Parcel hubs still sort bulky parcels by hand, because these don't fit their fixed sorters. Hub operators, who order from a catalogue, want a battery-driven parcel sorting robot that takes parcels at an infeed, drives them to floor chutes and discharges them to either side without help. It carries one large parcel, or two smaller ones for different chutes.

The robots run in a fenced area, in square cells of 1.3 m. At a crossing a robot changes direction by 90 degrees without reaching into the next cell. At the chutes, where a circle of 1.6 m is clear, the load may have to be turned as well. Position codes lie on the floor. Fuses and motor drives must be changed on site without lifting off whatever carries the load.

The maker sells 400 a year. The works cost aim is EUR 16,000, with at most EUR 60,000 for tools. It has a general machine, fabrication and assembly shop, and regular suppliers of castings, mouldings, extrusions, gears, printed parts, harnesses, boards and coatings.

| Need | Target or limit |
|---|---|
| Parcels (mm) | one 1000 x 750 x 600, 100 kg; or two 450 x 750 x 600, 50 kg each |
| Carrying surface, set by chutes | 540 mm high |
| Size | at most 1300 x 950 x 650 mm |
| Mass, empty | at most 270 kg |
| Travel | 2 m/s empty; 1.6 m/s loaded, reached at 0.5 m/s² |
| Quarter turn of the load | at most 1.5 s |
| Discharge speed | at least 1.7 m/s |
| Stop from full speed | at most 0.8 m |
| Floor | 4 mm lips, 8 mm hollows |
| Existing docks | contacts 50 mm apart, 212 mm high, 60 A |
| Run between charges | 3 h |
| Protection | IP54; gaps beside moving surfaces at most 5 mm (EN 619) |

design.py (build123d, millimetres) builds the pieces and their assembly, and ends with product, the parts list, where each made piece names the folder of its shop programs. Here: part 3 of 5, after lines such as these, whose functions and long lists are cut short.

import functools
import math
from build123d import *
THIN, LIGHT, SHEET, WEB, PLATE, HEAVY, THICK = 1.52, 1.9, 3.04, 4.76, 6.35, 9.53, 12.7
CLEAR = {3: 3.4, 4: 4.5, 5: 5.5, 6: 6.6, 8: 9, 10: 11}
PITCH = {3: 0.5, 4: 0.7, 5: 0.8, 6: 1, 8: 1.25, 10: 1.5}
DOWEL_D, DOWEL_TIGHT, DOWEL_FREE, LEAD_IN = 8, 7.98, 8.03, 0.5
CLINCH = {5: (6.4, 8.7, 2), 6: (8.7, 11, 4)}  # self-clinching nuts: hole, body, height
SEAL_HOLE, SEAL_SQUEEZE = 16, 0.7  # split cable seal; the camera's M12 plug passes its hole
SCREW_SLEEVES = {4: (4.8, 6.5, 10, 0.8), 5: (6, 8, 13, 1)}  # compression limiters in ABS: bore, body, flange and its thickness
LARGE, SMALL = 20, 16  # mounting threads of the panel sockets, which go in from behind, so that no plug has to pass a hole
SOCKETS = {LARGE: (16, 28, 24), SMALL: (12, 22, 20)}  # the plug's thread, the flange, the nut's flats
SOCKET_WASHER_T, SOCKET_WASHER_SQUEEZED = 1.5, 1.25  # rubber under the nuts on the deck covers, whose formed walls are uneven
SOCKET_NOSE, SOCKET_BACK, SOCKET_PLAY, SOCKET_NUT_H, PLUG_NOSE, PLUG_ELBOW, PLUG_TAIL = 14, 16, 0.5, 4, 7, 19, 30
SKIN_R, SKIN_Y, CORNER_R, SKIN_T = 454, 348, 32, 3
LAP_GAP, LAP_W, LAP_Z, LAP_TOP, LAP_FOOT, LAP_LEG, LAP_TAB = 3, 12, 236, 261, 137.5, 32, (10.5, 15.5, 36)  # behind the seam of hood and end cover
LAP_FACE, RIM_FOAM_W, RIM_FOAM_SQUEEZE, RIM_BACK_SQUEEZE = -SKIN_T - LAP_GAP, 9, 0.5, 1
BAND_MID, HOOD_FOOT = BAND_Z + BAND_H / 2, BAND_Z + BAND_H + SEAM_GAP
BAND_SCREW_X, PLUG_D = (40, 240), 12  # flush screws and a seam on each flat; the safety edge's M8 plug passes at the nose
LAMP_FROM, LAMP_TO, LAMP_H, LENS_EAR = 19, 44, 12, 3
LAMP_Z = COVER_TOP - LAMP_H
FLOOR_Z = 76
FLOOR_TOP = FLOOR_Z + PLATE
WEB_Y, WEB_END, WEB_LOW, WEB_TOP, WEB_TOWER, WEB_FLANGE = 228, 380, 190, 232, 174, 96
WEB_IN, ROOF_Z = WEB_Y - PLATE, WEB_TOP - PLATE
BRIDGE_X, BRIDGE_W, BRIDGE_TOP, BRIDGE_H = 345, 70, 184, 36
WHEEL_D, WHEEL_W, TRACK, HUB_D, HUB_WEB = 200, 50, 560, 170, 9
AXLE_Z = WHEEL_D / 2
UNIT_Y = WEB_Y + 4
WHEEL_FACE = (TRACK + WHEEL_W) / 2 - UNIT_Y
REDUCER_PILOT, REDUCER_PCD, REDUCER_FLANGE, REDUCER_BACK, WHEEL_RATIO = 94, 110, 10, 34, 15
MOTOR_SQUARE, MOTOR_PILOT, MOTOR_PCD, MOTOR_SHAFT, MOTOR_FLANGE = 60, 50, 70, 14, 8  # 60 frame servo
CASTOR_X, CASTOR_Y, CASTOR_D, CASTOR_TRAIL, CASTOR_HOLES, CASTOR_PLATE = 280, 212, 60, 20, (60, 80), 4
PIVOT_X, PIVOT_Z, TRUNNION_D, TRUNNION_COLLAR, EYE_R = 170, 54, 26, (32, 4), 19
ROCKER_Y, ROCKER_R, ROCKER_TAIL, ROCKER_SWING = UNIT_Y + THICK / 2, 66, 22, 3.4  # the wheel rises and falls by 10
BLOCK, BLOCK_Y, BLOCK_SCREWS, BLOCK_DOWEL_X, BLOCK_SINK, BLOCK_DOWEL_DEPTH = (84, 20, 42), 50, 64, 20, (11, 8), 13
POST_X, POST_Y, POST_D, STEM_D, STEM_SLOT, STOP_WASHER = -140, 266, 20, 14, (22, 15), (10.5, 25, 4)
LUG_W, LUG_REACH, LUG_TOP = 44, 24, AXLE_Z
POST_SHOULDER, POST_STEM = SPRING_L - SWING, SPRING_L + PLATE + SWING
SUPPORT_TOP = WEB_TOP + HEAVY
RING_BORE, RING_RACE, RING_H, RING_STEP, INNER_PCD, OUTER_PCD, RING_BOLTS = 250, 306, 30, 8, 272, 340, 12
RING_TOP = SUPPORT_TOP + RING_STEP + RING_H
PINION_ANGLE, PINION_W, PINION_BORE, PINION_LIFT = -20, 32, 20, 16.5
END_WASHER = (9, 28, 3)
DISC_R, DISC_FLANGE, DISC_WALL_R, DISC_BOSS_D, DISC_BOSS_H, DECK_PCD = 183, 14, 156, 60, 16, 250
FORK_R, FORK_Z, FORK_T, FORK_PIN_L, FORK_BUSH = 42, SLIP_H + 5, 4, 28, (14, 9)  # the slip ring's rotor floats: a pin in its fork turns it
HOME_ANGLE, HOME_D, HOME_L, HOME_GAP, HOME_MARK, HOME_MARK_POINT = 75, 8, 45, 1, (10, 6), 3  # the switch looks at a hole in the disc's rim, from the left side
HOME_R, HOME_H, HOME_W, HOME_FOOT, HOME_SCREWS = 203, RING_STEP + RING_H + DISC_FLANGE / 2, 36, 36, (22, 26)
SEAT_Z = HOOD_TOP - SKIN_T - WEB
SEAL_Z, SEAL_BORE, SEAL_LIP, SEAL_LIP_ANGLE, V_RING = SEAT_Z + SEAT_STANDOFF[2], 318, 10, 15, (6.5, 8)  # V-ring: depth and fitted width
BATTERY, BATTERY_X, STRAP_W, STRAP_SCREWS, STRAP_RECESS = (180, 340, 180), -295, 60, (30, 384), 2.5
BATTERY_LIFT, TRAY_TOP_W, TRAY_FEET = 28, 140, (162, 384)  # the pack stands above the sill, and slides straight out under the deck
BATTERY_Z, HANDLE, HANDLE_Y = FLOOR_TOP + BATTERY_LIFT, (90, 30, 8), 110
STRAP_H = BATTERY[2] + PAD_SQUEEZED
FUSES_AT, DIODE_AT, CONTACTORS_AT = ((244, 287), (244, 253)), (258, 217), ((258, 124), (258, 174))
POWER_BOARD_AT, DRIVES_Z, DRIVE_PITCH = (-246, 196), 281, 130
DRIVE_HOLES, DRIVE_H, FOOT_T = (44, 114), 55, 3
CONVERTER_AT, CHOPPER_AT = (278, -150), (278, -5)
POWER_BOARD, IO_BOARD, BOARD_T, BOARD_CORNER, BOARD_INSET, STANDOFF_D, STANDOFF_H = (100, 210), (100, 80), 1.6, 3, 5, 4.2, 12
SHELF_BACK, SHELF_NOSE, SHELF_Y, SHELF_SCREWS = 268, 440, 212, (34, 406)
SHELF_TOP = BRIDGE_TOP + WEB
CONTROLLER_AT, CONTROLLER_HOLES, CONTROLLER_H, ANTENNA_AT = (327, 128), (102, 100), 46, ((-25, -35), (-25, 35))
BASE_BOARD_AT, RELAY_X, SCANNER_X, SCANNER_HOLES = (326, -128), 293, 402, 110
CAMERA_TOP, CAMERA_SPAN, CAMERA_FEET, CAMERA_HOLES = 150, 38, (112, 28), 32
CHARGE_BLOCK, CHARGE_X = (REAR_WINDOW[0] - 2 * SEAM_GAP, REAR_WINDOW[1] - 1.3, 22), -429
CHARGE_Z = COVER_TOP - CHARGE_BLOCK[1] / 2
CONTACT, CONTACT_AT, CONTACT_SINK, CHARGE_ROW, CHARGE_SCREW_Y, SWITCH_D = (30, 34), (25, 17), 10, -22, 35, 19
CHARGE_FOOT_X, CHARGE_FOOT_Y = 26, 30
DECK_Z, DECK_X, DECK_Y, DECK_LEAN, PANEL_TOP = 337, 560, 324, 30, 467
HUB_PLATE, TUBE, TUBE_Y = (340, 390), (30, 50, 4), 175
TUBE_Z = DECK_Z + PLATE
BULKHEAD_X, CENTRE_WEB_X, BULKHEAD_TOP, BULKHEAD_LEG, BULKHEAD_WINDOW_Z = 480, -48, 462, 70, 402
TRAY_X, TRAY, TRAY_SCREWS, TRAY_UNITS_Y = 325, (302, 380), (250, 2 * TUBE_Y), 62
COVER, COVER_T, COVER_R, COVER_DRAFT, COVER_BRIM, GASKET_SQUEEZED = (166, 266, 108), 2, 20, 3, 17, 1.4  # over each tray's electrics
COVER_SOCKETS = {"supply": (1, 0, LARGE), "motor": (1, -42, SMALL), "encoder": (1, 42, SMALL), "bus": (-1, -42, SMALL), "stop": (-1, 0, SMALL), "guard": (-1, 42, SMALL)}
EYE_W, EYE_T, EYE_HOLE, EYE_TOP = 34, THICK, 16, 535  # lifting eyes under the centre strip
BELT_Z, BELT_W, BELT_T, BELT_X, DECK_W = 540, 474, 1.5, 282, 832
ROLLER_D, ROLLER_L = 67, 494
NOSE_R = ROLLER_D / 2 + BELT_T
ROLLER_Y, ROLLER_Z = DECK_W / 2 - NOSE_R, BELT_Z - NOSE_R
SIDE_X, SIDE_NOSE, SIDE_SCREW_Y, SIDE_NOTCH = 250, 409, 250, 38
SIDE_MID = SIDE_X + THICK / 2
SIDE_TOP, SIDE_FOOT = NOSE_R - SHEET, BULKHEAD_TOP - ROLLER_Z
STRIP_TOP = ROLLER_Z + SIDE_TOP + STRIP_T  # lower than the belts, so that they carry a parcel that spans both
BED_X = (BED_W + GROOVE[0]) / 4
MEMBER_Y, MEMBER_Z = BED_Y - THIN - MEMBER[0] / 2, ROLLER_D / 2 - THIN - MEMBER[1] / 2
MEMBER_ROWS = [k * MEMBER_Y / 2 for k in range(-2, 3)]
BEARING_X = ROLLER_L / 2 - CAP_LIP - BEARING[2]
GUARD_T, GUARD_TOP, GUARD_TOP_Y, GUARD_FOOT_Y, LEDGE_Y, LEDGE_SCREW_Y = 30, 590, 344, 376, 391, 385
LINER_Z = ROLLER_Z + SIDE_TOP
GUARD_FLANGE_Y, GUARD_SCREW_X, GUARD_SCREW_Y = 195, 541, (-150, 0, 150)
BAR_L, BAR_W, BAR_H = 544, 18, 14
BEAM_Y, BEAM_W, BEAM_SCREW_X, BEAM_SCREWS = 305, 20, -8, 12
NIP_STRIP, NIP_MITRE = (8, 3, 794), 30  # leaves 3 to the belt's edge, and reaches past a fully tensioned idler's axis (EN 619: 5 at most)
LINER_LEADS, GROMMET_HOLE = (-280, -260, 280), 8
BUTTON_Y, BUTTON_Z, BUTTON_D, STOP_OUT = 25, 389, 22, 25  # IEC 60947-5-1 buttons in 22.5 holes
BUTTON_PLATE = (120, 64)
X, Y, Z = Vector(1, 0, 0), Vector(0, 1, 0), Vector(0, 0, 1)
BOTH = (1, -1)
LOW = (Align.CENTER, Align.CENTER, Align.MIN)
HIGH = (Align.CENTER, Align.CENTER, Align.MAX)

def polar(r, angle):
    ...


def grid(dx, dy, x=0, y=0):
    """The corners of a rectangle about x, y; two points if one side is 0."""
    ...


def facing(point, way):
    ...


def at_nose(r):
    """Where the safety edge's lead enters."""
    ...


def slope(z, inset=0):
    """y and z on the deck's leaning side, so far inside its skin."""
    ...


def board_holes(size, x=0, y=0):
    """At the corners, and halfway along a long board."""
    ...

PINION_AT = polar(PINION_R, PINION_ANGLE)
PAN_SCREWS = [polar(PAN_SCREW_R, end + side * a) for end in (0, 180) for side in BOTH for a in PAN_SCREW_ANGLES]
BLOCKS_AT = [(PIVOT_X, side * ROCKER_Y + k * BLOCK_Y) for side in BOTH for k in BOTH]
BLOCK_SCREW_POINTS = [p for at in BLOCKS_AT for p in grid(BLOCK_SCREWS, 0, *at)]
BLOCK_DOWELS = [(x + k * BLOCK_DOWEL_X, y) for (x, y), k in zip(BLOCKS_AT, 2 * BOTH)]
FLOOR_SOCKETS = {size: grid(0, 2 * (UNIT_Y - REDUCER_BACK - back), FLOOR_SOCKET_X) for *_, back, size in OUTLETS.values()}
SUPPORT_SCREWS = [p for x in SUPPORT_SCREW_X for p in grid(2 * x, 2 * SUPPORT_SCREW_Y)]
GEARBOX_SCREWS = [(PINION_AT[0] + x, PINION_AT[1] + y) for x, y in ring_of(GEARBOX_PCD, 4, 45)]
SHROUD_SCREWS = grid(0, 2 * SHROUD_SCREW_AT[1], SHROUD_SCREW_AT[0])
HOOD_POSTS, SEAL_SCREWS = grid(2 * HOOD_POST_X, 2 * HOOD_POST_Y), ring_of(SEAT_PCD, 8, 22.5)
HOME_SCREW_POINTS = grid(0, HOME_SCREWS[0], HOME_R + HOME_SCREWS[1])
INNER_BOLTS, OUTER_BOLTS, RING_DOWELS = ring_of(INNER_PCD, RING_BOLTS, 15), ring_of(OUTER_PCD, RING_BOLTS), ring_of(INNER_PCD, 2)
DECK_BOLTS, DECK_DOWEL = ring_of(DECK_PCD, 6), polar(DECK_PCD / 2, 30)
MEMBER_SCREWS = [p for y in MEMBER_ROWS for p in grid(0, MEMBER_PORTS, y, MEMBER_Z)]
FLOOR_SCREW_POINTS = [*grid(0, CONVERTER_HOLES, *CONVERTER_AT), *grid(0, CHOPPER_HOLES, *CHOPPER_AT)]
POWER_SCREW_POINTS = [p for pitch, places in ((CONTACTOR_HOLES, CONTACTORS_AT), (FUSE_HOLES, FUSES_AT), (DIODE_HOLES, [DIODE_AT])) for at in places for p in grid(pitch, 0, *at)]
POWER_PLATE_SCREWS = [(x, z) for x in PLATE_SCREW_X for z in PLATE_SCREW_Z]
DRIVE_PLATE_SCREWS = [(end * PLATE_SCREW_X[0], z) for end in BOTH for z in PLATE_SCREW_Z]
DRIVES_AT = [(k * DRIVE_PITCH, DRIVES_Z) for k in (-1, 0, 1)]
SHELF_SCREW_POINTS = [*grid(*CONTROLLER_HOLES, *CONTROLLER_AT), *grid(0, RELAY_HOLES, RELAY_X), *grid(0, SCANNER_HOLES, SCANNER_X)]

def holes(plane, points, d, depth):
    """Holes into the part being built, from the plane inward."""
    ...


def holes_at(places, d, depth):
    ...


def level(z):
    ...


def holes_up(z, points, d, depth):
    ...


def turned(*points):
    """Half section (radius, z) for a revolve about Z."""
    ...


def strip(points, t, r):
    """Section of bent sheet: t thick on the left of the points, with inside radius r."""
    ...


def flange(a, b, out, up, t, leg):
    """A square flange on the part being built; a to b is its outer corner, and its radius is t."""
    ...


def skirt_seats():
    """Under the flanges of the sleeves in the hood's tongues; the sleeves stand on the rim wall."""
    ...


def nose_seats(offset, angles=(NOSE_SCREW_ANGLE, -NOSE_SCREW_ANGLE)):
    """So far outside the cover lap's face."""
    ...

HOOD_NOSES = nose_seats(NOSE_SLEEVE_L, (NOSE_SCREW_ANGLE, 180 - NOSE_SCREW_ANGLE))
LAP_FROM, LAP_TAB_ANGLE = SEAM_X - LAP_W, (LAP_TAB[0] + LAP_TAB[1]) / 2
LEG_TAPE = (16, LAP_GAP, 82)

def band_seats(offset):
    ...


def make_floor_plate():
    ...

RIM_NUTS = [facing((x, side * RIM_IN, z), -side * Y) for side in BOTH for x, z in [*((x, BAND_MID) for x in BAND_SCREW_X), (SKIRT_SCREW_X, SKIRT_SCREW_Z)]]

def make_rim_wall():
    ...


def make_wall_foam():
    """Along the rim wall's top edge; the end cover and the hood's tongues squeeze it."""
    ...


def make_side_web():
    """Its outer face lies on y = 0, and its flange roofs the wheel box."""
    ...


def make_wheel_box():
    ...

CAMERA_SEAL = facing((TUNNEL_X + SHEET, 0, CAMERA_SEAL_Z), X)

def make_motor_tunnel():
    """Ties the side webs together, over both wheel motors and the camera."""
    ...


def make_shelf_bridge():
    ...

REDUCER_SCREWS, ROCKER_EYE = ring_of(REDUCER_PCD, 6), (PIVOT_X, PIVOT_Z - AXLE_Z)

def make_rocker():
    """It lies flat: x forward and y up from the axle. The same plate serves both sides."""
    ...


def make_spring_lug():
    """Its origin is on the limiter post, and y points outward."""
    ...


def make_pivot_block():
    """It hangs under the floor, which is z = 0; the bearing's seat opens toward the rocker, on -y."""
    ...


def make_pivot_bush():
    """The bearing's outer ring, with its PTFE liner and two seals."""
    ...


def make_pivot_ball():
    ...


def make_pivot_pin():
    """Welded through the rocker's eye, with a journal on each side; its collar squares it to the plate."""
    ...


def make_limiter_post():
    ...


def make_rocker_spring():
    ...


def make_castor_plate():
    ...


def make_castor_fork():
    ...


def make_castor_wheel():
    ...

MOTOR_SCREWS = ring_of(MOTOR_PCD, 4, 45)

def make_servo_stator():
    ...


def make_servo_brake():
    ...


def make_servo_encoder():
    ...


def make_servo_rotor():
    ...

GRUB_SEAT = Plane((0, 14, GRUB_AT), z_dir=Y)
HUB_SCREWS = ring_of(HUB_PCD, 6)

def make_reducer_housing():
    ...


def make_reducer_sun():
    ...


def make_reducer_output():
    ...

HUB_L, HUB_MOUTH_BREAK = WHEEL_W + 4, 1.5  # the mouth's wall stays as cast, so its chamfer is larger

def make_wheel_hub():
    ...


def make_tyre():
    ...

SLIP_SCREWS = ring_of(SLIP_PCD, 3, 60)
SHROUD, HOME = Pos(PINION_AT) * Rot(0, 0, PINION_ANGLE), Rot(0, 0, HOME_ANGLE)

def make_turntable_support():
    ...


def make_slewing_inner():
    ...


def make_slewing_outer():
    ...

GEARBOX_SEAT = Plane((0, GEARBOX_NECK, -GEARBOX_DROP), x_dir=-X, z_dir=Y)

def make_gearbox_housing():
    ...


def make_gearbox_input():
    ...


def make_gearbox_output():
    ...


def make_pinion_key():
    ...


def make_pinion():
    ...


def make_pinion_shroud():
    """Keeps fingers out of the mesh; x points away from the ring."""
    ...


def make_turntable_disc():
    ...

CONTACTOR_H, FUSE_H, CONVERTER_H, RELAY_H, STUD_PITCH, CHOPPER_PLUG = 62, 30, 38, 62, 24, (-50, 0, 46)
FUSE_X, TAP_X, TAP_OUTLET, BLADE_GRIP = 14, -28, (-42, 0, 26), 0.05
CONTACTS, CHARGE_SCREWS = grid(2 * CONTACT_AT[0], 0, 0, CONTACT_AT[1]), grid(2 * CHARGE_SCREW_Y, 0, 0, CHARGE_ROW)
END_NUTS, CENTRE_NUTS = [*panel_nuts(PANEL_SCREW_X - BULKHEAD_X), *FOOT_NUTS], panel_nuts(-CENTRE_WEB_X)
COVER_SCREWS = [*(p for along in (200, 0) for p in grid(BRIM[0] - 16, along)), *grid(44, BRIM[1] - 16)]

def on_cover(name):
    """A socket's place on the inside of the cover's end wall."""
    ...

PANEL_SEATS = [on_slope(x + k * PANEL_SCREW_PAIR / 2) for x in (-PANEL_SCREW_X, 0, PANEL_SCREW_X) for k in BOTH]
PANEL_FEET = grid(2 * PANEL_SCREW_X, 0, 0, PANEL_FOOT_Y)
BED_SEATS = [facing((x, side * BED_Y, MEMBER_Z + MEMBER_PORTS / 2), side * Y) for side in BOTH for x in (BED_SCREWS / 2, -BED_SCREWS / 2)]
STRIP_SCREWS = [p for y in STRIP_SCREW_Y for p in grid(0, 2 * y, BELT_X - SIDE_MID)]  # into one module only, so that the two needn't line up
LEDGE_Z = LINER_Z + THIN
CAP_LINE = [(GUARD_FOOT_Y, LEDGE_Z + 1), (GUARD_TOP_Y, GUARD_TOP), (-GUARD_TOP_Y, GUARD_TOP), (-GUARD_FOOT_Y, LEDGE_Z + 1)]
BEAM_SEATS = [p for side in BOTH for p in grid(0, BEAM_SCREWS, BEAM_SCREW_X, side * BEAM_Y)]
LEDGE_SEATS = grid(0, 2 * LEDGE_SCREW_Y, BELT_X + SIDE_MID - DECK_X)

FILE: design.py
def make_guard_plate():
    nose = Vector(ROLLER_Y, ROLLER_Z) + Vector(*polar(NOSE_R, -DECK_LEAN))
    with BuildPart() as plate:
        with BuildSketch(Plane.YZ) as outline:
            with BuildLine():
                Polyline((0, DECK_Z), slope(DECK_Z), nose)
                CenterArc((ROLLER_Y, ROLLER_Z), NOSE_R, -DECK_LEAN, 90 + DECK_LEAN)
                Polyline((ROLLER_Y, BELT_Z), (GUARD_FOOT_Y, BELT_Z), (GUARD_TOP_Y, GUARD_TOP), (0, GUARD_TOP))
                mirror(about=Plane.YZ)
            make_face()
            fillet(outline.vertices().group_by(Axis.Y)[-1], 2 * THIN)
            with Locations((0, DECK_Z)):
                Rectangle(2 * GUARD_FLANGE_Y, 4 * THIN, mode=Mode.SUBTRACT)
            with Locations(*grid(2 * GUARD_FLANGE_Y + 2, 0, 0, DECK_Z)):
                SlotOverall(10, 2, rotation=90, mode=Mode.SUBTRACT)
            with Locations(*grid(2 * BUTTON_Y, 0, 0, BUTTON_Z)):
                Circle(BUTTON_D / 2 + 0.25, mode=Mode.SUBTRACT)
        extrude(amount=THIN, dir=-X)
        flange((0, -GUARD_FLANGE_Y, DECK_Z), (0, GUARD_FLANGE_Y, DECK_Z), -Z, -X, THIN, GUARD_T)
        holes_up(DECK_Z, [(GUARD_SCREW_X - DECK_X, y) for y in GUARD_SCREW_Y], CLEAR[5] + 0.5, THIN)
    return plate.part


def make_guard_cap():
    with BuildPart() as cap:
        extrude(Plane.YZ.offset(-THIN) * strip(CAP_LINE, THIN, THIN), amount=GUARD_T - THIN, dir=-X)
        with BuildSketch(level(GUARD_TOP)):
            with Locations((-GUARD_T, 0)):
                Rectangle(2 * BAR_W + 0.6, BAR_L + 1)
            with Locations(*grid(0, 2 * BEAM_Y, -GUARD_T)):
                Rectangle(21, BEAM_W + 1)
        extrude(amount=-THIN, mode=Mode.SUBTRACT)
    return cap.part


def make_guard_liner():
    inside, flat = THIN + 0.2, 2 * THIN - GUARD_T
    (foot_y, foot_z), (top_y, top_z) = CAP_LINE[:2]
    run = (foot_y - top_y) / (top_z - foot_z)
    under_cap = lambda z: (foot_y - (z - foot_z) * run - inside * math.hypot(1, run), z)
    low, high = under_cap(LINER_Z + 8), under_cap(GUARD_TOP - inside)
    with BuildPart() as liner:
        with BuildSketch(level(LINER_Z)):
            with Locations((flat, 0)):
                Rectangle(-flat - THIN, 2 * LEDGE_Y, align=(Align.MIN, Align.CENTER))
        extrude(amount=THIN)
        flange((-GUARD_T, -low[0], LINER_Z), (-GUARD_T, low[0], LINER_Z), -X, Z, THIN, 8)
        with BuildSketch(Plane.YZ.offset(-GUARD_T)) as wall:
            Polygon((-low[0], low[1]), low, high, (-high[0], high[1]), align=None)
            fillet(wall.vertices().group_by(Axis.Y)[-1], THIN)
            with Locations((0, GUARD_TOP)):
                Rectangle(BAR_L + 1, 2 * BAR_H, mode=Mode.SUBTRACT)
        extrude(amount=THIN)
        with Locations(*((flat, side * BEAM_Y, LINER_Z) for side in BOTH)):
            Box(10, BEAM_W + 1, 60, align=(Align.MAX, Align.CENTER, Align.MIN), mode=Mode.SUBTRACT)
        holes(level(LEDGE_Z), LEDGE_SEATS, CLEAR[4], THIN)
        holes(level(LEDGE_Z), BEAM_SEATS, CLEAR[3], THIN)
        holes(level(LEDGE_Z), [(BEAM_SCREW_X, y) for y in LINER_LEADS], GROMMET_HOLE, THIN)
    return liner.part


def make_nip_strip():
    """Along the liner's foot, it closes the slot beside the belt and covers the rollers' bare ends; x = 0 is the liner's face."""
    width, height, length = NIP_STRIP
    back = width * math.tan(math.radians(NIP_MITRE))
    with BuildPart() as bar:
        with BuildSketch():
            Polygon((0, -length / 2), (0, length / 2), (-width, length / 2 - back), (-width, back - length / 2), align=None)
        extrude(amount=height, dir=Z)
    return bar.part


BAR_SECTION = [(0, 0), (0, -BAR_H), (THIN, -BAR_H), (THIN, -2 * BAR_H), (THIN + 2, -2 * BAR_H), (THIN + 2, 2 - BAR_H), (2, 2 - BAR_H), (2, -2), (BAR_W - 2, -2), (BAR_W - 2, -8), (BAR_W, -8), (BAR_W, 0)]


def make_light_bar():
    with BuildPart() as bar:
        with BuildSketch(Plane.XZ):
            Polygon(*BAR_SECTION, align=None)
        extrude(amount=BAR_L / 2, both=True)
    return bar.part


def make_guard_tape():
    with BuildPart() as tape:
        Box(10, 500, 2, align=LOW)
    return tape.part


def make_beam_sensor():
    """Its origin is between its two screws."""
    front, height = -GUARD_T - BEAM_SCREW_X, GUARD_TOP - LEDGE_Z
    with BuildPart() as sensor:
        with BuildSketch(Plane.XZ):
            Polygon((front, 0), (5, 0), (5, height - 8), (front + 10, height - 8), (front + 10, height), (front, height), align=None)
        extrude(amount=BEAM_W / 2, both=True)
        holes_up(0, grid(0, BEAM_SCREWS), 3, 7)
        holes_at([facing((front, 0, 22), -X)], 12, 1)
    return sensor.part


BUTTON_BACK = 40


def make_button_plate():
    """Spreads a blow on the stop button over the guard's thin plate."""
    with BuildPart() as plate:
        with BuildSketch():
            RectangleRounded(*BUTTON_PLATE, 10)
        extrude(amount=SHEET)
        holes(level(SHEET), grid(2 * BUTTON_Y, 0), BUTTON_D + 0.5, SHEET)
    return plate.part


def make_stop_switch():
    with BuildPart() as switch:
        revolve(turned((0, 15), (9, 15), (9, 8), (14, 7), (15, 0), (BUTTON_D / 2, 0), (BUTTON_D / 2, -BUTTON_BACK), (0, -BUTTON_BACK)), Axis.Z)
    return switch.part


def make_stop_knob():
    with BuildPart() as knob:
        revolve(turned((0, 15), (15, 15), (16, 17), (16, 21), (12, 24), (0, STOP_OUT)), Axis.Z)
    return knob.part


def make_lamp_button():
    with BuildPart() as button:
        revolve(turned((0, 3), (9, 3), (12.5, 2), (13, 0), (BUTTON_D / 2, 0), (BUTTON_D / 2, -BUTTON_BACK), (0, -BUTTON_BACK)), Axis.Z)
    return button.part


def make_parcel(size):
    with BuildPart() as parcel:
        Box(*size, align=LOW)
    return parcel.part


# Standard parts
CAP_HEADS = {3: 5.5, 4: 7, 5: 8.5, 6: 10, 8: 13, 10: 16}
BUTTON_HEADS = {3: 5.7, 4: 7.6, 5: 9.5, 6: 10.5}
HEX_KEYS = {3: 2, 4: 2.5, 5: 3, 6: 4, 8: 6, 10: 8}


@functools.cache
def make_screw(standard, d, length):
    r = d / 2
    if standard == "ISO4762":
        head = [(r, 0), (CAP_HEADS[d] / 2, 0), (CAP_HEADS[d] / 2, 0.9 * d), (CAP_HEADS[d] / 2 - 0.1 * d, d), (0, d)]
    elif standard == "ISO7380":
        head = [(r, 0), (BUTTON_HEADS[d] / 2, 0), (BUTTON_HEADS[d] / 2, 0.08 * d), (0.43 * BUTTON_HEADS[d], 0.25 * d), (0.45 * d, 0.55 * d), (0, 0.55 * d)]
    elif standard == "ISO10642":
        head = [(r, -0.62 * d), (1.12 * d, 0), (0, 0)]
    else:
        head = [(r, 0), (0, 0)]
    with BuildPart() as screw:
        revolve(turned((0, -length), (r - 0.4, -length), (r, 0.4 - length), *head), Axis.Z)
        with BuildSketch(level(head[-1][1])):
            RegularPolygon(HEX_KEYS[d] / 2, 6, major_radius=False)
        extrude(amount=-0.4 * d, mode=Mode.SUBTRACT)
    return screw.part


def make_bolt(d, length, flats, height):
    with BuildPart() as bolt:
        with BuildSketch():
            RegularPolygon(flats / 2, 6, major_radius=False)
        extrude(amount=height)
        Cylinder(d / 2, length, align=HIGH)
        chamfer(bolt.edges().sort_by(Axis.Z)[0], 0.4)
    return bolt.part


def make_nut(d, flats, height, collar=0):
    with BuildPart() as nut:
        with BuildSketch():
            RegularPolygon(flats / 2, 6, major_radius=False)
        extrude(amount=height)
        Cylinder(flats / 2 - 0.5, height + collar, align=LOW)
        Hole(d / 2)
    return nut.part


def make_ring(bore, outside, height):
    with BuildPart() as ring:
        Cylinder(outside / 2, height, align=LOW)
        Hole(bore / 2)
    return ring.part


def make_dowel(length):
    with BuildPart() as dowel:
        Cylinder(DOWEL_D / 2, length, align=LOW)
        chamfer(dowel.edges().filter_by(GeomType.CIRCLE), 0.8)
    return dowel.part


def make_grommet():
    """A flange on z = 0, and a lip that springs out behind the wall."""
    r = GROMMET_HOLE / 2
    with BuildPart() as grommet:
        revolve(turned((2.2, 1.5), (r + 1.5, 1.5), (r + 1.5, 0), (r, 0), (r, -THIN), (r + 0.6, -THIN), (r - 0.5, -THIN - 1.5), (2.2, -THIN - 1.5)), Axis.Z)
    return grommet.part


def make_lead_bush():
    """Slit along one side, so that it goes on behind the plug; it fills the holes of band, cover and rim wall."""
    r, end = PLUG_D / 2, -2 * SHEET - SKIN_T
    with BuildPart() as bush:
        revolve(turned((1.5, 1.5), (r + 1, 1.5), (r + 1, 0), (r, 0), (r, end + 1), (r - 1, end), (1.5, end)), Axis.Z)
    return bush.part


def make_camera_seal():
    """A flange on z = 0, a neck that its hole squeezes, and a lip that springs out behind the wall."""
    r = SEAL_HOLE / 2 + SEAL_SQUEEZE
    with BuildPart() as seal:
        revolve(turned((2.5, 2.5), (r + 2, 2.5), (r + 2, 0), (r, 0), (r, -SHEET), (r + 0.8, -SHEET), (r - 1.2, -SHEET - 2.5), (2.5, -SHEET - 2.5)), Axis.Z)
    return seal.part


def make_screw_sleeve(d, length):
    """Its flange lies on z = 0; the screw clamps the sleeve, and leaves the plastic unstressed."""
    bore, body, rim, t = SCREW_SLEEVES[d]
    with BuildPart() as sleeve:
        revolve(turned((bore / 2, t), (rim / 2, t), (rim / 2, 0), (body / 2, 0), (body / 2, -length), (bore / 2, -length)), Axis.Z)
    return sleeve.part


def make_panel_socket(size):
    """Its flange, with an O-ring, bears on the wall's inside at z = 0, and its mouth looks along z."""
    thread, rim, _ = SOCKETS[size]
    r = size / 2
    with BuildPart() as body:
        revolve(turned((0, -SOCKET_BACK), (r, -SOCKET_BACK), (r, -3), (rim / 2, -3), (rim / 2, 0), (r, 0), (r, SOCKET_NOSE - LEAD_IN), (r - LEAD_IN, SOCKET_NOSE), (0, SOCKET_NOSE)), Axis.Z)
        holes(level(SOCKET_NOSE), [(0, 0)], thread, PLUG_NOSE + 1)
    return body.part


def make_angled_plug(size):
    """On the end of a wheel motor's lead, which leaves along x; its ring bears on the socket's mouth at z = 0."""
    r = size / 2 - 2
    with BuildPart() as plug:
        Cylinder(SOCKETS[size][0] / 2, PLUG_NOSE, align=HIGH)
        Cylinder(size / 2 + 0.5, 10, align=LOW)
        Cylinder(r + 1, PLUG_ELBOW + r + 1, align=LOW)
        with BuildSketch(Plane.YZ):
            with Locations((0, PLUG_ELBOW)):
                Circle(r)
        extrude(amount=PLUG_TAIL)
    return plug.part


def make_clinch_nut(d):
    shank, body, height = CLINCH[d]
    with BuildPart() as nut:
        revolve(turned((d / 2, -0.9), (shank / 2, -0.9), (shank / 2, 0), (body / 2, 0), (body / 2, height), (d / 2, height)), Axis.Z)
    return nut.part


# Where the copies stand
HALVES, FLIP = [Location(), Rot(0, 0, 180)], Rot(180, 0, 0)
ENDS = [Location(), FLIP]
UNITS = [half * Plane((0, UNIT_Y, AXLE_Z), x_dir=-X, z_dir=Y).location for half in HALVES]

GEARBOX = Pos(*PINION_AT, WEB_TOP)
PINION = GEARBOX * Rot(0, 0, PINION_ANGLE)
MOTORS = [*(unit * Pos(0, 0, -REDUCER_BACK) for unit in UNITS), GEARBOX * GEARBOX_SEAT.location * Rot(0, 180, 0)]
CASTORS = [Pos(x, y, FLOOR_Z) for x, y in grid(2 * CASTOR_X, 2 * CASTOR_Y)]
PIVOTS = [facing((PIVOT_X, side * ROCKER_Y, PIVOT_Z), Y) for side in BOTH]
BLOCKS = [Pos(*at, FLOOR_Z) * half for at, half in zip(BLOCKS_AT, 2 * HALVES)]
BUSHES = [block * facing((0, 0, PIVOT_Z - FLOOR_Z), -Y) for block in BLOCKS]
POSTS = [Pos(POST_X, side * POST_Y, ROOF_Z) * FLIP for side in BOTH]
SUPPORT, DISC, SHELF = Pos(0, 0, SUPPORT_TOP), Pos(0, 0, RING_TOP), Pos(0, 0, SHELF_TOP)
POWER, DRIVE_BANK = (half * Plane((0, WEB_Y + PLATE, 0), x_dir=-X, z_dir=Y).location for half in HALVES)
FUSES, CONTACTORS = ([POWER * Pos(*at) for at in places] for places in (FUSES_AT, CONTACTORS_AT))
CHARGER = Plane((CHARGE_X, 0, CHARGE_Z), x_dir=-Y, z_dir=-X).location
TRAYS = [half * Pos(TRAY_X, 0, TUBE_Z) for half in HALVES]
DECK_COVERS = [tray * Pos(0, 0, GASKET_SQUEEZED) for tray in TRAYS]
DRIVES = [*(DRIVE_BANK * Pos(*at) * Rot(0, 0, -90) for at in DRIVES_AT), *(tray * Pos(0, -TRAY_UNITS_Y) for tray in TRAYS)]
BOARDS = [(DRIVE_BANK * Pos(*POWER_BOARD_AT, STANDOFF_H - PLATE) * HALVES[1], POWER_BOARD), (SHELF * Pos(*BASE_BOARD_AT, STANDOFF_H - WEB), IO_BOARD),
          *((tray * Pos(0, TRAY_UNITS_Y, STANDOFF_H - WEB), IO_BOARD) for tray in TRAYS)]
LAMPS = [half * Rot(0, 0, side * (LAMP_FROM + LAMP_TO) / 2) * Pos(0, 0, LAMP_Z) for half in HALVES for side in BOTH]
MODULES = [half * Pos(BELT_X, 0, ROLLER_Z) for half in HALVES]
ROLLERS, IDLERS = ([module * Plane((0, side * ROLLER_Y, 0), x_dir=Y, z_dir=X).location for module in MODULES] for side in BOTH)
GUARDS = [half * Pos(DECK_X, 0, 0) for half in HALVES]
BUTTON = facing((0, 0, BUTTON_Z), X)
HOME_SEAT = SUPPORT * HOME * facing((0, 0, HOME_H), X)
IN_FLOOR = {size: [Plane((*p, FLOOR_TOP), x_dir=-X, z_dir=-Z).location for p in points] for size, points in FLOOR_SOCKETS.items()}
IN_COVERS = {size: [cover * on_cover(name) for cover in DECK_COVERS for name, (*_, its) in COVER_SOCKETS.items() if its == size] for size in SOCKETS}


def each(parents, *places):
    return [parent * place for parent in parents for place in places]


def down(parents, points, z):
    """Screws that go in from above, with their heads at z."""
    return each(parents, *(Pos(*p, z) for p in points))


def up(parents, points, z):
    return [place * FLIP for place in down(parents, points, z)]


O = [Location()]
PLACES = {
    "Floor plate": [Pos(0, 0, FLOOR_Z)], "Rim wall": HALVES, "Wall foam": HALVES, "Rim nut": each(HALVES, *RIM_NUTS), "Side web": each(HALVES, Pos(0, WEB_Y, 0)),
    "Wheel box": HALVES, "Motor tunnel": O, "Camera seal": [CAMERA_SEAL], "Shelf bridge": [Pos(BRIDGE_X, 0, BRIDGE_TOP)],
    "Rocker": [Pos(0, side * ROCKER_Y, AXLE_Z) * Plane.XZ.location for side in BOTH], "Spring lug": [Pos(POST_X, side * POST_Y, LUG_TOP) * half for side, half in zip(BOTH, HALVES)],
    "Pivot pin": [pivot * end for pivot, end in zip(PIVOTS, ENDS)], "Pivot bush": BUSHES, "Pivot ball": BUSHES, "Pivot block": BLOCKS, "Block dowel": down(O, BLOCK_DOWELS, FLOOR_Z - BLOCK_DOWEL_DEPTH),
    "Limiter post": POSTS, "Rocker spring": POSTS, "Stop washer": each(POSTS, Pos(0, 0, POST_STEM)), "Lock nut": each(POSTS, Pos(0, 0, POST_STEM + STOP_WASHER[2])),
    "Castor plate": CASTORS, "Castor fork": CASTORS, "Castor wheel": each(CASTORS, facing((-CASTOR_TRAIL, 0, CASTOR_D / 2 - FLOOR_Z), Y)),
    "Servo stator": MOTORS, "Servo rotor": MOTORS, "Servo brake": MOTORS, "Servo encoder": MOTORS,
    "Reducer housing": UNITS, "Reducer output": UNITS, "Reducer sun": MOTORS[:2],
    "Wheel hub": each(UNITS, Pos(0, 0, WHEEL_FACE - HUB_L)), "Tyre": each(UNITS, Pos(0, 0, WHEEL_FACE - WHEEL_W)),
    "Turntable support": [Pos(0, 0, WEB_TOP)], "Slewing inner": [SUPPORT], "Slewing outer": [SUPPORT], "Ring dowel": down([SUPPORT], RING_DOWELS, -HEAVY),
    "Gearbox housing": [GEARBOX], "Gearbox output": [PINION], "Gearbox input": MOTORS[2:], "Pinion key": [PINION], "Pinion": [PINION * Pos(0, 0, PINION_LIFT)],
    "End washer": [PINION * Pos(0, 0, PINION_LIFT + PINION_W)], "Pinion shroud": [SUPPORT * SHROUD], "Turntable disc": [DISC], "Deck dowel": [Pos(*DECK_DOWEL, DECK_Z - 10)],
    "Slip ring stator": [SUPPORT], "Slip ring rotor": [SUPPORT], "Fork pin": [Pos(FORK_R, 0, DECK_Z - FORK_PIN_L)], "Fork bush": [Pos(FORK_R, 0, DECK_Z - FORK_PIN_L)],
    "Flinger": [Pos(0, 0, DECK_Z + DISC_BOSS_H)], "Hood post": down([SUPPORT], HOOD_POSTS, 0),
    "Hood seat": [Pos(0, 0, SEAT_Z)], "Seat standoff": down(O, SEAL_SCREWS, SEAT_Z), "Seal plate": [Pos(0, 0, SEAL_Z)], "V ring": [Pos(0, 0, SEAL_Z)],
    "Home bracket": [SUPPORT * HOME], "Home switch": [HOME_SEAT * Pos(0, 0, DISC_R + HOME_GAP) * FLIP], "Home nut": [HOME_SEAT * Pos(0, 0, HOME_R + WEB)],
    **{f"{name} socket": [*IN_FLOOR[size], *IN_COVERS[size]] for name, size in (("Large", LARGE), ("Small", SMALL))},
    **{f"{name} washer": each(IN_COVERS[size], Pos(0, 0, COVER_T)) for name, size in (("Large", LARGE), ("Small", SMALL))},
    **{f"{name} nut": [*each(IN_FLOOR[size], Pos(0, 0, PLATE)), *each(IN_COVERS[size], Pos(0, 0, COVER_T + SOCKET_WASHER_SQUEEZED))] for name, size in (("Large", LARGE), ("Small", SMALL))},
    "Motor plug": each(IN_FLOOR[LARGE], Pos(0, 0, SOCKET_NOSE)), "Encoder plug": each(IN_FLOOR[SMALL], Pos(0, 0, SOCKET_NOSE)),
    "Battery tray": [Pos(BATTERY_X, 0, FLOOR_TOP)], "Strap nut": up(O, grid(*STRAP_SCREWS, BATTERY_X), BATTERY_Z - LIGHT),
    "Battery": [Pos(BATTERY_X, 0, BATTERY_Z)], "Battery strap": [Pos(BATTERY_X, 0, BATTERY_Z)],
    "Battery pad": [Pos(BATTERY_X, 0, BATTERY_Z + STRAP_H)], "Contact sleeve": down([CHARGER], CONTACTS, 0),
    "Converter": [Pos(*CONVERTER_AT, FLOOR_TOP) * Rot(0, 0, 90)], "Brake chopper": [Pos(*CHOPPER_AT, FLOOR_TOP) * Rot(0, 0, 90)],
    "Power plate": [POWER * Pos(0, 0, -PLATE)], "Contactor": CONTACTORS, "Main fuse": FUSES, "Tap fuse": each(FUSES, Pos(TAP_X, 0, FUSE_H - 10)), "Charge diode": [POWER * Pos(*DIODE_AT)],
    "Drive plate": [DRIVE_BANK * Pos(0, 0, -PLATE)], "Servo drive": DRIVES, "Power board": [BOARDS[0][0]], "IO board": [place for place, _ in BOARDS[1:]],
    "Standoff": [p for place, size in BOARDS for p in down([place], board_holes(size), -STANDOFF_H)],
    "Control shelf": [Pos(0, 0, BRIDGE_TOP)], "Controller": [SHELF * Pos(CONTROLLER_AT)], "Antenna": down([SHELF * Pos(CONTROLLER_AT)], ANTENNA_AT, CONTROLLER_H),
    "Safety relay": [SHELF * Pos(RELAY_X, 0)], "Obstacle sensor": [SHELF * Pos(SCANNER_X, 0)],
    "Camera bracket": [Pos(0, 0, FLOOR_Z - LIGHT)], "Code camera": [Pos(0, 0, CAMERA_TOP - LIGHT)],
    "Charge bracket": [Pos(CHARGE_X, 0, FLOOR_TOP)], "Charge block": [CHARGER], "Charge contact": down([CHARGER], CONTACTS, CHARGE_BLOCK[2] - CONTACT_SINK),
    "Cable lug": up([CHARGER], CONTACTS, 0), "Main switch": [CHARGER * Pos(0, CHARGE_ROW, CHARGE_BLOCK[2] - 6)], "Switch nut": [CHARGER * Pos(0, CHARGE_ROW) * FLIP],
    "Belly pan": O, "Hood": HALVES, "Seam foam": HALVES, "Seam strap": HALVES, "Roof foam": HALVES, "Rim foam": HALVES, "Front foam": HALVES[:1], "Rear foam": HALVES[1:],
    "Cover lap": HALVES, "Lap nut": each(each(HALVES, *nose_seats(-LIGHT)), FLIP), "Tab tape": each(HALVES, *(Rot(0, 0, side * LAP_TAB_ANGLE) for side in BOTH)),
    "Leg tape": down(HALVES, grid(0, 2 * (SKIN_Y + LAP_FACE) + LAP_GAP, LAP_FROM + LAP_LEG - LEG_TAPE[0] / 2), LAP_FOOT),
    "Skirt sleeve": skirt_seats(), "Nose sleeve": each(HALVES, *HOOD_NOSES), "Pan sleeve": up(O, PAN_SCREWS, FLOOR_Z - SKIN_T), "Cover sleeve": down(DECK_COVERS, COVER_SCREWS, COVER_T),
    "Front cover": HALVES[:1], "Rear cover": HALVES[1:], "Lamp lens": LAMPS, "Lamp tape": LAMPS,
    "Bumper band": HALVES, "Lead bush": each(HALVES, at_nose(SKIN_R + SHEET)), "Safety edge": each(HALVES, Pos(0, 0, BAND_MID)),
    "Hub plate": [Pos(0, 0, DECK_Z)], "Deck tube": each(HALVES, Pos(0, TUBE_Y, TUBE_Z + TUBE[1] / 2)), "End bulkhead": each(HALVES, Pos(BULKHEAD_X, 0, 0)),
    "Centre bulkhead": [Pos(CENTRE_WEB_X, 0, 0)], "Deck tray": each(TRAYS, Pos(0, 0, -WEB)), "Side panel": HALVES,
    "Lifting eye": [Pos(0, side * TUBE_Y, EYE_TOP - EYE_W / 2) * Plane.XZ.location for side in BOTH],
    "Cover gasket": TRAYS, "Deck cover": DECK_COVERS,
    "Clinch nut": up(MODULES, grid(2 * SIDE_MID, 2 * SIDE_SCREW_Y), SIDE_FOOT - SHEET),
    "Bulkhead nut": [*each(each(HALVES, Pos(BULKHEAD_X, 0, 0)), *END_NUTS), *each([Pos(CENTRE_WEB_X, 0, 0)], *CENTRE_NUTS)],
    "Conveyor side": each(MODULES, *(Plane.YZ.offset(end * SIDE_MID).location for end in (-1, 1))),
    "Cross member": each(MODULES, *(Pos(0, y, MEMBER_Z) for y in MEMBER_ROWS)), "Slider bed": each(MODULES, Pos(BED_X, 0), Pos(-BED_X, 0)), "Belt": MODULES,
    "Roller stator": ROLLERS, "Roller drum": ROLLERS, "Roller nut": each(each(ROLLERS, *ENDS[::-1]), Pos(0, 0, SIDE_X + THICK)),
    "Idler tube": IDLERS, "Idler shaft": IDLERS, "Idler cap": each(each(IDLERS, *ENDS), Pos(0, 0, ROLLER_L / 2) * FLIP),
    "Bearing inner": each(each(IDLERS, *ENDS), Pos(0, 0, BEARING_X)), "Bearing outer": each(each(IDLERS, *ENDS), Pos(0, 0, BEARING_X)),
    "Tension screw": each(MODULES, *(facing((end * SIDE_MID, -SIDE_NOSE, 0), -Y) for end in BOTH)),
    "Centre strip": [Pos(0, 0, STRIP_TOP)], "Guard plate": GUARDS, "Guard cap": GUARDS, "Guard liner": GUARDS, "Nip strip": each(GUARDS, Pos(-GUARD_T, 0, BELT_Z)),
    "Light bar": each(GUARDS, Pos(-GUARD_T, 0, GUARD_TOP)), "Guard tape": each(GUARDS, Pos(BAR_W / 2 + 1 - GUARD_T, 0, LEDGE_Z)),
    "Grommet": down(GUARDS, [(BEAM_SCREW_X, y) for y in LINER_LEADS], LEDGE_Z), "Beam sensor": down(GUARDS, grid(0, 2 * BEAM_Y, BEAM_SCREW_X), LEDGE_Z),
    "Stop switch": each(GUARDS, Pos(0, -BUTTON_Y) * BUTTON), "Stop knob": each(GUARDS, Pos(0, -BUTTON_Y) * BUTTON), "Lamp button": each(GUARDS, Pos(0, BUTTON_Y) * BUTTON),
    "Button plate": each(GUARDS, Plane((-THIN, 0, BUTTON_Z), x_dir=Y, z_dir=-X).location), "Button nut": each(GUARDS, *(Pos(-THIN - SHEET, side * BUTTON_Y) * BUTTON * FLIP for side in BOTH)),
    "Large parcel": [Pos(BELT_X - 45, -20, BELT_Z)], "Small parcel": [Pos(45 - BELT_X, -60, BELT_Z)],
}


def on_sleeves(name, d):
    return each(PLACES[name], Pos(0, 0, SCREW_SLEEVES[d][3]))


# Screws: standard, diameter, length, seats. Those in metal alone, and their plain nuts, go in with medium thread locker, which is left undrawn
# Locker cracks ABS, and is kept off it: the skirt, nose, band, pan and cover screws are bought with a nylon patch, and the sockets' nuts go on dry
CAP, DOME, SUNK, GRUB = "ISO4762", "ISO7380", "ISO10642", "ISO4026"
SCREWS = {
    "Motor screw": (CAP, 5, 16, up(MOTORS, MOTOR_SCREWS, -MOTOR_FLANGE)),
    "Input screw": (GRUB, 5, 6, each(MOTORS, GRUB_SEAT.offset(-1).location)),
    "Reducer screw": (CAP, 6, 20, up(UNITS, REDUCER_SCREWS, -REDUCER_FLANGE)),
    "Hub screw": (CAP, 8, 20, down(UNITS, HUB_SCREWS, WHEEL_FACE)),
    "Pivot screw": (CAP, 6, 40, up(O, BLOCK_SCREW_POINTS, FLOOR_Z - BLOCK[2] + BLOCK_SINK[1])),
    "Castor screw": (CAP, 6, 10, up(CASTORS, grid(*CASTOR_HOLES), -CASTOR_PLATE)),
    "Limiter screw": (CAP, 8, 20, up(POSTS, [(0, 0)], -PLATE)),
    "Support screw": (CAP, 6, 16, down([SUPPORT], SUPPORT_SCREWS, 0)),
    "Gearbox screw": (CAP, 6, 20, down([SUPPORT], GEARBOX_SCREWS, 0)),
    "Pinion screw": (CAP, 8, 20, down([PINION], [(0, 0)], PINION_LIFT + PINION_W + END_WASHER[2])),
    "Shroud screw": (CAP, 4, 8, down([SUPPORT * SHROUD], SHROUD_SCREWS, THIN)),
    "Ring screw": (CAP, 8, 40, down([SUPPORT], INNER_BOLTS, RING_H)),
    "Disc screw": (CAP, 8, 25, down([DISC], OUTER_BOLTS, DISC_FLANGE)),
    "Slip ring screw": (CAP, 4, 12, down([SUPPORT], SLIP_SCREWS, 4)),
    "Home screw": (CAP, 4, 12, down([SUPPORT * HOME], HOME_SCREW_POINTS, WEB)),
    "Post screw": (CAP, 5, 20, up(O, HOOD_POSTS, WEB_TOP)),
    "Seat screw": (SUNK, 5, 16, down(O, HOOD_POSTS, SEAT_Z + WEB)),
    "Seal screw": (DOME, 4, 8, down(O, SEAL_SCREWS, SEAL_Z + THIN)),
    "Strap screw": (CAP, 6, 10, down(O, grid(*STRAP_SCREWS, BATTERY_X), BATTERY_Z + LIGHT)),
    "Tray foot screw": (CAP, 5, 8, down(O, grid(*TRAY_FEET, BATTERY_X), FLOOR_TOP + LIGHT)),
    "Floor screw": (CAP, 4, 8, down(O, FLOOR_SCREW_POINTS, FLOOR_TOP + FOOT_T)),
    "Plate screw": (CAP, 5, 12, [*down([POWER], POWER_PLATE_SCREWS, 0), *down([DRIVE_BANK], DRIVE_PLATE_SCREWS, 0)]),
    "Shelf screw": (CAP, 4, 10, down([SHELF], grid(*SHELF_SCREWS, BRIDGE_X), 0)),
    "Power screw": (CAP, 4, 8, down([POWER], POWER_SCREW_POINTS, FOOT_T)),
    "Control screw": (CAP, 4, 8, down([SHELF], SHELF_SCREW_POINTS, FOOT_T)),
    "Drive screw": (CAP, 4, 8, down(DRIVES, grid(*DRIVE_HOLES), FOOT_T)),
    "Board screw": (DOME, 3, 6, [p for place, size in BOARDS for p in down([place], board_holes(size), BOARD_T)]),
    "Camera screw": (CAP, 4, 8, down(O, grid(CAMERA_HOLES, 0), CAMERA_TOP)),
    "Camera foot screw": (CAP, 5, 8, up(O, grid(*CAMERA_FEET), FLOOR_Z - LIGHT)),
    "Charge foot screw": (CAP, 5, 10, down(O, grid(0, 2 * CHARGE_FOOT_Y, CHARGE_X + CHARGE_FOOT_X), FLOOR_TOP + WEB)),
    "Block screw": (CAP, 4, 20, down([CHARGER], CHARGE_SCREWS, CHARGE_BLOCK[2] - 6)),
    "Contact screw": (CAP, 6, 20, up([CHARGER], CONTACTS, -2)),
    "Pan screw": (DOME, 5, 10, on_sleeves("Pan sleeve", 5)),
    "Skirt screw": (DOME, 5, 10, on_sleeves("Skirt sleeve", 5)),
    "Nose screw": (DOME, 5, 12, on_sleeves("Nose sleeve", 5)),
    "Band screw": (SUNK, 5, 12, each(HALVES, *band_seats(SHEET))),
    "Deck screw": (CAP, 8, 20, down(O, DECK_BOLTS, TUBE_Z)),
    "Tray screw": (DOME, 4, 10, up(TRAYS, grid(*TRAY_SCREWS), -WEB)),
    "Cover screw": (DOME, 4, 10, on_sleeves("Cover sleeve", 4)),
    "Panel screw": (DOME, 5, 8, each(HALVES, *PANEL_SEATS)),
    "Panel foot screw": (DOME, 5, 8, up(HALVES, PANEL_FEET, DECK_Z)),
    "Bed screw": (DOME, 4, 8, each(PLACES["Slider bed"], *BED_SEATS)),
    "Member screw": (CAP, 6, 25, each(MODULES, *(facing((end * (SIDE_X + THICK), *p), end * X) for end in (-1, 1) for p in MEMBER_SCREWS))),
    "Module screw": (CAP, 6, 45, down(MODULES, grid(2 * SIDE_MID, 2 * SIDE_SCREW_Y), SIDE_FOOT + SIDE_NOTCH)),
    "Strip screw": (SUNK, 3, 10, down(O, STRIP_SCREWS, STRIP_TOP)),
    "Beam screw": (DOME, 3, 6, up(GUARDS, BEAM_SEATS, LINER_Z)),
    "Ledge screw": (DOME, 4, 8, down(GUARDS, LEDGE_SEATS, LEDGE_Z)),
    "Guard screw": (DOME, 5, 8, up(HALVES, [(GUARD_SCREW_X, y) for y in GUARD_SCREW_Y], DECK_Z)),
}
PLACES.update({name: seats for name, (*_, seats) in SCREWS.items()})


def placed(name, piece):
    return [place * piece for place in PLACES[name]]


def screws(name):
    return placed(name, make_screw(*SCREWS[name][:3]))


def every(*names):
    return [f"{name}-{k + 1}" for name in names for k in range(len(PLACES[name]))]


def share(k, parts, *names):
    """The k-th of so many equal shares of the copies, from 0."""
    return [copy for name in names for copy in every(name)[k * len(PLACES[name]) // parts : (k + 1) * len(PLACES[name]) // parts]]


def on_board(k, *names):
    """The copies that belong to the k-th circuit board."""
    counts = [len(board_holes(size)) for _, size in BOARDS]
    return [copy for name in names for copy in every(name)[sum(counts[:k]) : sum(counts[: k + 1])]]


def in_wall(k, part):
    """The panel sockets, or their nuts, in the floor (0) or in a deck cover (1 and 2)."""
    copies = []
    for name, size in (("Large", LARGE), ("Small", SMALL)):
        floor, cover = len(IN_FLOOR[size]), len(IN_COVERS[size]) // 2
        copies += every(f"{name} {part}")[floor + (k - 1) * cover if k else 0 : floor + k * cover]
    return copies


def spot(place, *point):
    return [round(v, 3) for v in (place * Pos(*point)).position]


def axis_of(place, way=Z):
    return [round(v, 5) + 0 for v in (place * Pos(way)).position - place.position]


def made(name, material, finish, **more):
    return {name: {"folder": name.lower().replace(" ", "_"), "material": material, "finish": finish, **more}}


def bought(what, finish, material, **parts):
    """The parts of one bought unit: grams, and its threads if it has any."""
    given = lambda v: {"grams": v[0], "threads": v[1]} if isinstance(v, tuple) else {"grams": v}
    return {name.replace("_", " "): {"bought": what, "finish": finish, "material": material, **given(v)} for name, v in parts.items()}


def tapped(plane, points, d, depth, male=False, pitch=None):
    return [{"male": male, "d": d, "pitch": pitch or PITCH[d], "from": spot(plane.location, *p, 0), "to": spot(plane.location, *p, -depth)} for p in points]


def socket_threads(size):
    return [*tapped(level(SOCKET_NOSE), [(0, 0)], size, SOCKET_NOSE, True, 1.5), *tapped(level(SOCKET_NOSE), [(0, 0)], SOCKETS[size][0], PLUG_NOSE + 1, pitch=1)]


def put(copies, way=Z, travel=60, **more):
    return {"put": [copies] if isinstance(copies, str) else copies, "from": list(way), "travel": travel, **more}


def first(*copies):
    return {"put": list(copies)}


def group(name, *steps):
    return {"group": name, "steps": [s for step in steps for s in (step if isinstance(step, list) else [step])]}


def place_of(copy):
    name, _, number = copy.rpartition("-")
    return PLACES[name][int(number) - 1]


def along(copies, travel=None, sign=1):
    """Steps that bring each copy in along its own axis; those that come the same way go together."""
    ways = {}
    for copy in copies:
        ways.setdefault(tuple(sign * v for v in axis_of(place_of(copy))), []).append(copy)
    return [put(same, way, travel or SCREWS[same[0].rpartition("-")[0]][2] + 2) for way, same in ways.items()]


def hinge(name, on, place, way=Z, **more):
    return {"name": name, "type": "hinge", "on": on, "moves": name, "at": spot(place, 0, 0, 0), "axis": axis_of(place, way), **more}


def lead(d, finish, body, *corners, last=None):
    """A cable along straight runs, with bends of 3.6 diameters' radius; its last bend and its end may move with another body."""
    points = [Vector(*p) for p in corners]
    ways = [(b - a).normalized() for a, b in zip(points, points[1:])]
    through = [(points[0], ways[0])]
    for corner, before, after in zip(points[1:], ways, ways[1:]):
        setback = 3.6 * d * math.tan(math.radians(before.get_angle(after)) / 2)
        through += [(corner - before * setback, before), (corner + after * setback, after)]
    through.append((points[-1], ways[-1]))
    owners = [body] * (len(through) - 3) + [last or body] * 3
    return {"d": d, "finish": finish, "through": [[owner, [round(v, 1) for v in p], [round(v, 3) for v in w]] for owner, (p, w) in zip(owners, through)]}


def over(start, z, end, *between):
    """Up from one socket, across at height z by way of some places, and down into another."""
    return [start, (*start[:2], z), *((*p, z)[:3] for p in between), (*end[:2], z), end]


def across(start, y, end, *between):
    """Out of one socket on a side plate, along at y by way of some places (x, z), and into another."""
    return [start, (start[0], y, start[2]), *((x, y, z) for x, z in between), (end[0], y, end[2]), end]


def socket_steps(k):
    washers = share(k - 1, 2, "Large washer", "Small washer") if k else []
    return [*along(in_wall(k, "socket"), SOCKET_NOSE + 2, -1), *along(washers, SOCKET_NOSE), *along(in_wall(k, "nut"), SOCKET_NOSE)]


def motor_steps(k, way):
    return [put(share(k, 3, "Servo stator", "Servo rotor", "Servo brake", "Servo encoder"), way, 40), *along(share(k, 3, "Motor screw")), *along(share(k, 3, "Input screw"), 45)]


def board_steps(k, board, way=Z):
    return [put(on_board(k, "Standoff"), -way, 15), put(board, way, 20), *along(on_board(k, "Board screw"))]


def wheel_unit(k):
    """It goes in and comes out from below, by two plugs, four screws and a nut; a jack under the tyre takes the spring's force meanwhile."""
    mine, out = lambda *names: share(k, 2, *names), BOTH[k] * Y
    blocks = [(2 * k + 1, Y), (2 * k + 2, -Y)]
    return [group(f"rocker {k + 1}", first(*mine("Rocker")), put(mine("Pivot pin"), out, 70), put(mine("Spring lug"), Z, 20)),
            *(group(f"pivot block {n}", first(f"Pivot block-{n}"), put([f"Pivot bush-{n}", f"Pivot ball-{n}"], -way, 20), put(f"Block dowel-{n}", Z, 15)) for n, way in blocks),
            group(f"wheel {k + 1}", first(*mine("Wheel hub")), put(mine("Tyre"), out)),
            group(f"wheel unit {k + 1}", first(f"@rocker {k + 1}"), put(mine("Reducer housing", "Reducer output", "Reducer sun"), -out, 90), along(mine("Reducer screw")),
                  motor_steps(k, -out), put(f"@wheel {k + 1}", out), along(mine("Hub screw")), [put(f"@pivot block {n}", way, 30) for n, way in blocks]),
            put(mine("Limiter post"), -Z, 160), *along(mine("Limiter screw")), put(mine("Rocker spring"), -Z, 180),
            put(f"@wheel unit {k + 1}", -Z, 190), *along(mine("Pivot screw")), put(mine("Stop washer"), -Z, 20), put(mine("Lock nut"), -Z, 20),
            put(mine("Motor plug", "Encoder plug"), -Z, PLUG_NOSE + 2)]


def castor(k):
    return [put(share(k, 4, "Castor plate", "Castor fork", "Castor wheel"), -Z, 30), *along(share(k, 4, "Castor screw"))]


def pressed_in(nut, way):
    """A clinch nut that comes in under its flange from that way."""
    return {"put": [nut], "path": [[round(6 * v, 3) for v in axis_of(place_of(nut))], list(100 * way)]}


def with_nuts(sheet, nuts, way):
    """A sheet that gets its clinch nuts before it is welded in."""
    return group(sheet.lower(), first(sheet), [pressed_in(nut, way) for nut in nuts])


def end_cover_steps(k, cover):
    mine, out = lambda *names: share(k, 2, *names), BOTH[k] * X
    return [group(f"cover lap {k + 1}", first(*mine("Cover lap")), along(mine("Lap nut"), 6), put(mine("Tab tape"), out, 10),
                  [put(tape, side * BOTH[k] * Y, 10) for tape, side in zip(mine("Leg tape"), BOTH)], put(mine("Rim foam"), out, 220)),
            group(f"end cover {k + 1}", first(cover), put(mine("Lamp lens"), Z, 20), put(mine("Lamp tape"), Z, 20), put(f"@cover lap {k + 1}", Z, 105)), put(f"@end cover {k + 1}", out, 600),
            group(f"bumper {k + 1}", first(*mine("Bumper band")), along(mine("Lead bush"), 12), put(mine("Safety edge"), out, 170)), put(f"@bumper {k + 1}", out, 600),
            *along(mine("Band screw"))]


def hood_half(k):
    mine, out = lambda *names: share(k, 2, *names), BOTH[k] * Y
    return [group(f"hood {k + 1}", first(*mine("Hood")), put(mine("Seam strap"), -Z, 100), put(mine("Seam foam"), -out, 20), put(mine("Roof foam"), Z, 10),
                  along(mine("Skirt sleeve", "Nose sleeve"), 8)),
            put(f"@hood {k + 1}", out, 420)]


def belt_module(k):
    """The belt goes on from the guard's side while the idler is slack, which lets its guide ride over the rollers; it is changed the same way."""
    mine, out = lambda *names: share(k, 2, *names), BOTH[k] * X
    ends = [(2 * k + 1, out), (2 * k + 2, -out)]
    caps = [group(f"idler end {n}", first(f"Idler cap-{n}"), put([f"Bearing inner-{n}", f"Bearing outer-{n}"], -way, 20)) for n, way in ends]
    inner_side, outer_side = mine("Conveyor side")
    return [*caps,
            group(f"idler {k + 1}", first(*mine("Idler shaft")), put(f"@idler end {2 * k + 2}", -out, 40), put(mine("Idler tube"), out, 520), put(f"@idler end {2 * k + 1}", out, 40)),
            group(f"belt module {k + 1}", first(inner_side), put(mine("Cross member"), out, 30), along(share(2 * k, 4, "Member screw")), put(mine("Slider bed"), Z, 30), along(mine("Bed screw")),
                  put(mine("Roller stator", "Roller drum"), out, 560), put(f"@idler {k + 1}", out, 560),
                  put(mine("Belt"), out, 540), put(outer_side, out, 40), along(share(2 * k + 1, 4, "Member screw")), along(mine("Roller nut"), 15), along(mine("Tension screw"), 47)),
            put(f"@belt module {k + 1}", Z, 100), *along(mine("Module screw"))]


def deck_tray(k):
    """It is wired and shut on the bench: the sockets' pigtails are long enough to plug in with the cover lifted."""
    mine = lambda *names: share(k, 2, *names)
    return [group(f"deck cover {k + 1}", first(*mine("Deck cover")), along(mine("Cover sleeve"), 6), socket_steps(k + 1)),
            group(f"deck tray {k + 1}", first(*mine("Deck tray")), board_steps(k + 2, f"IO board-{k + 2}"), put(f"Servo drive-{k + 4}"), along(share(k + 3, 5, "Drive screw")),
                  put(mine("Cover gasket"), Z, 70), put(f"@deck cover {k + 1}", Z, 70), along(mine("Cover screw")))]

def guard(k):
    mine, out = lambda *names: share(k, 2, *names), BOTH[k] * X
    return [group(f"guard {k + 1}", first(*mine("Guard plate")), put(mine("Guard liner"), -out, 30), put(mine("Guard cap"), Z, 60), put(mine("Nip strip"), -out, 15),
                  put(mine("Grommet"), Z, 6), {"put": mine("Beam sensor"), "path": [list(5 * Z), list(-45 * out)]}, along(mine("Beam screw")), put(mine("Guard tape"), Z, 60), put(mine("Light bar"), Z, 35),
                  put(mine("Stop switch", "Stop knob"), out, 45), put(mine("Lamp button"), out, 45), put(mine("Button plate"), -out, 45), put(mine("Button nut"), -out, 45)),
            put(f"@guard {k + 1}", out, 50), *along(mine("Ledge screw")), *along(mine("Guard screw"))]


if __name__ == "__main__":
    assembly = Compound(children=[
        *placed("Floor plate", make_floor_plate()),  # Floor plate
        *placed("Rim wall", make_rim_wall()),  # Rim wall
        *placed("Wall foam", make_wall_foam()),  # Wall foam
        *placed("Rim nut", make_clinch_nut(5)),  # Rim nut
        *placed("Side web", make_side_web()),  # Side web
        *placed("Wheel box", make_wheel_box()),  # Wheel box
        *placed("Motor tunnel", make_motor_tunnel()),  # Motor tunnel
        *placed("Camera seal", make_camera_seal()),  # Camera seal
        *placed("Large socket", make_panel_socket(LARGE)),  # Large socket
        *placed("Small socket", make_panel_socket(SMALL)),  # Small socket
        *placed("Large washer", make_ring(LARGE, SOCKETS[LARGE][1], SOCKET_WASHER_T)),  # Large washer
        *placed("Small washer", make_ring(SMALL, SOCKETS[SMALL][1], SOCKET_WASHER_T)),  # Small washer
        *placed("Large nut", make_nut(LARGE, SOCKETS[LARGE][2], SOCKET_NUT_H)),  # Large nut
        *placed("Small nut", make_nut(SMALL, SOCKETS[SMALL][2], SOCKET_NUT_H)),  # Small nut
        *placed("Motor plug", make_angled_plug(LARGE)),  # Motor plug
        *placed("Encoder plug", make_angled_plug(SMALL)),  # Encoder plug
        *placed("Shelf bridge", make_shelf_bridge()),  # Shelf bridge
        *placed("Rocker", make_rocker()),  # Rocker
        *placed("Pivot pin", make_pivot_pin()),  # Pivot pin
        *placed("Pivot bush", make_pivot_bush()),  # Pivot bush
        *placed("Pivot ball", make_pivot_ball()),  # Pivot ball
        *placed("Pivot block", make_pivot_block()),  # Pivot block
        *placed("Block dowel", make_dowel(18)),  # Block dowel
        *placed("Spring lug", make_spring_lug()),  # Spring lug
        *placed("Limiter post", make_limiter_post()),  # Limiter post
        *placed("Rocker spring", make_rocker_spring()),  # Rocker spring
        *placed("Stop washer", make_ring(*STOP_WASHER)),  # Stop washer
        *placed("Lock nut", make_nut(10, 16, 8.4, 3)),  # Lock nut
        *placed("Castor plate", make_castor_plate()),  # Castor plate
        *placed("Castor fork", make_castor_fork()),  # Castor fork
        *placed("Castor wheel", make_castor_wheel()),  # Castor wheel
        *placed("Servo stator", make_servo_stator()),  # Servo stator
        *placed("Servo rotor", make_servo_rotor()),  # Servo rotor
        *placed("Servo brake", make_servo_brake()),  # Servo brake
        *placed("Servo encoder", make_servo_encoder()),  # Servo encoder
        *placed("Reducer housing", make_reducer_housing()),  # Reducer housing
        *placed("Reducer output", make_reducer_output()),  # Reducer output
        *placed("Reducer sun", make_reducer_sun()),  # Reducer sun
        *placed("Wheel hub", make_wheel_hub()),  # Wheel hub
        *placed("Tyre", make_tyre()),  # Tyre
        *placed("Turntable support", make_turntable_support()),  # Turntable support
        *placed("Slewing inner", make_slewing_inner()),  # Slewing inner
        *placed("Slewing outer", make_slewing_outer()),  # Slewing outer
        *placed("Ring dowel", make_dowel(24)),  # Ring dowel
        *placed("Gearbox housing", make_gearbox_housing()),  # Gearbox housing
        *placed("Gearbox output", make_gearbox_output()),  # Gearbox output
        *placed("Gearbox input", make_gearbox_input()),  # Gearbox input
        *placed("Pinion key", make_pinion_key()),  # Pinion key
        *placed("Pinion", make_pinion()),  # Pinion
        *placed("End washer", make_ring(*END_WASHER)),  # End washer
        *placed("Pinion shroud", make_pinion_shroud()),  # Pinion shroud
        *placed("Turntable disc", make_turntable_disc()),  # Turntable disc
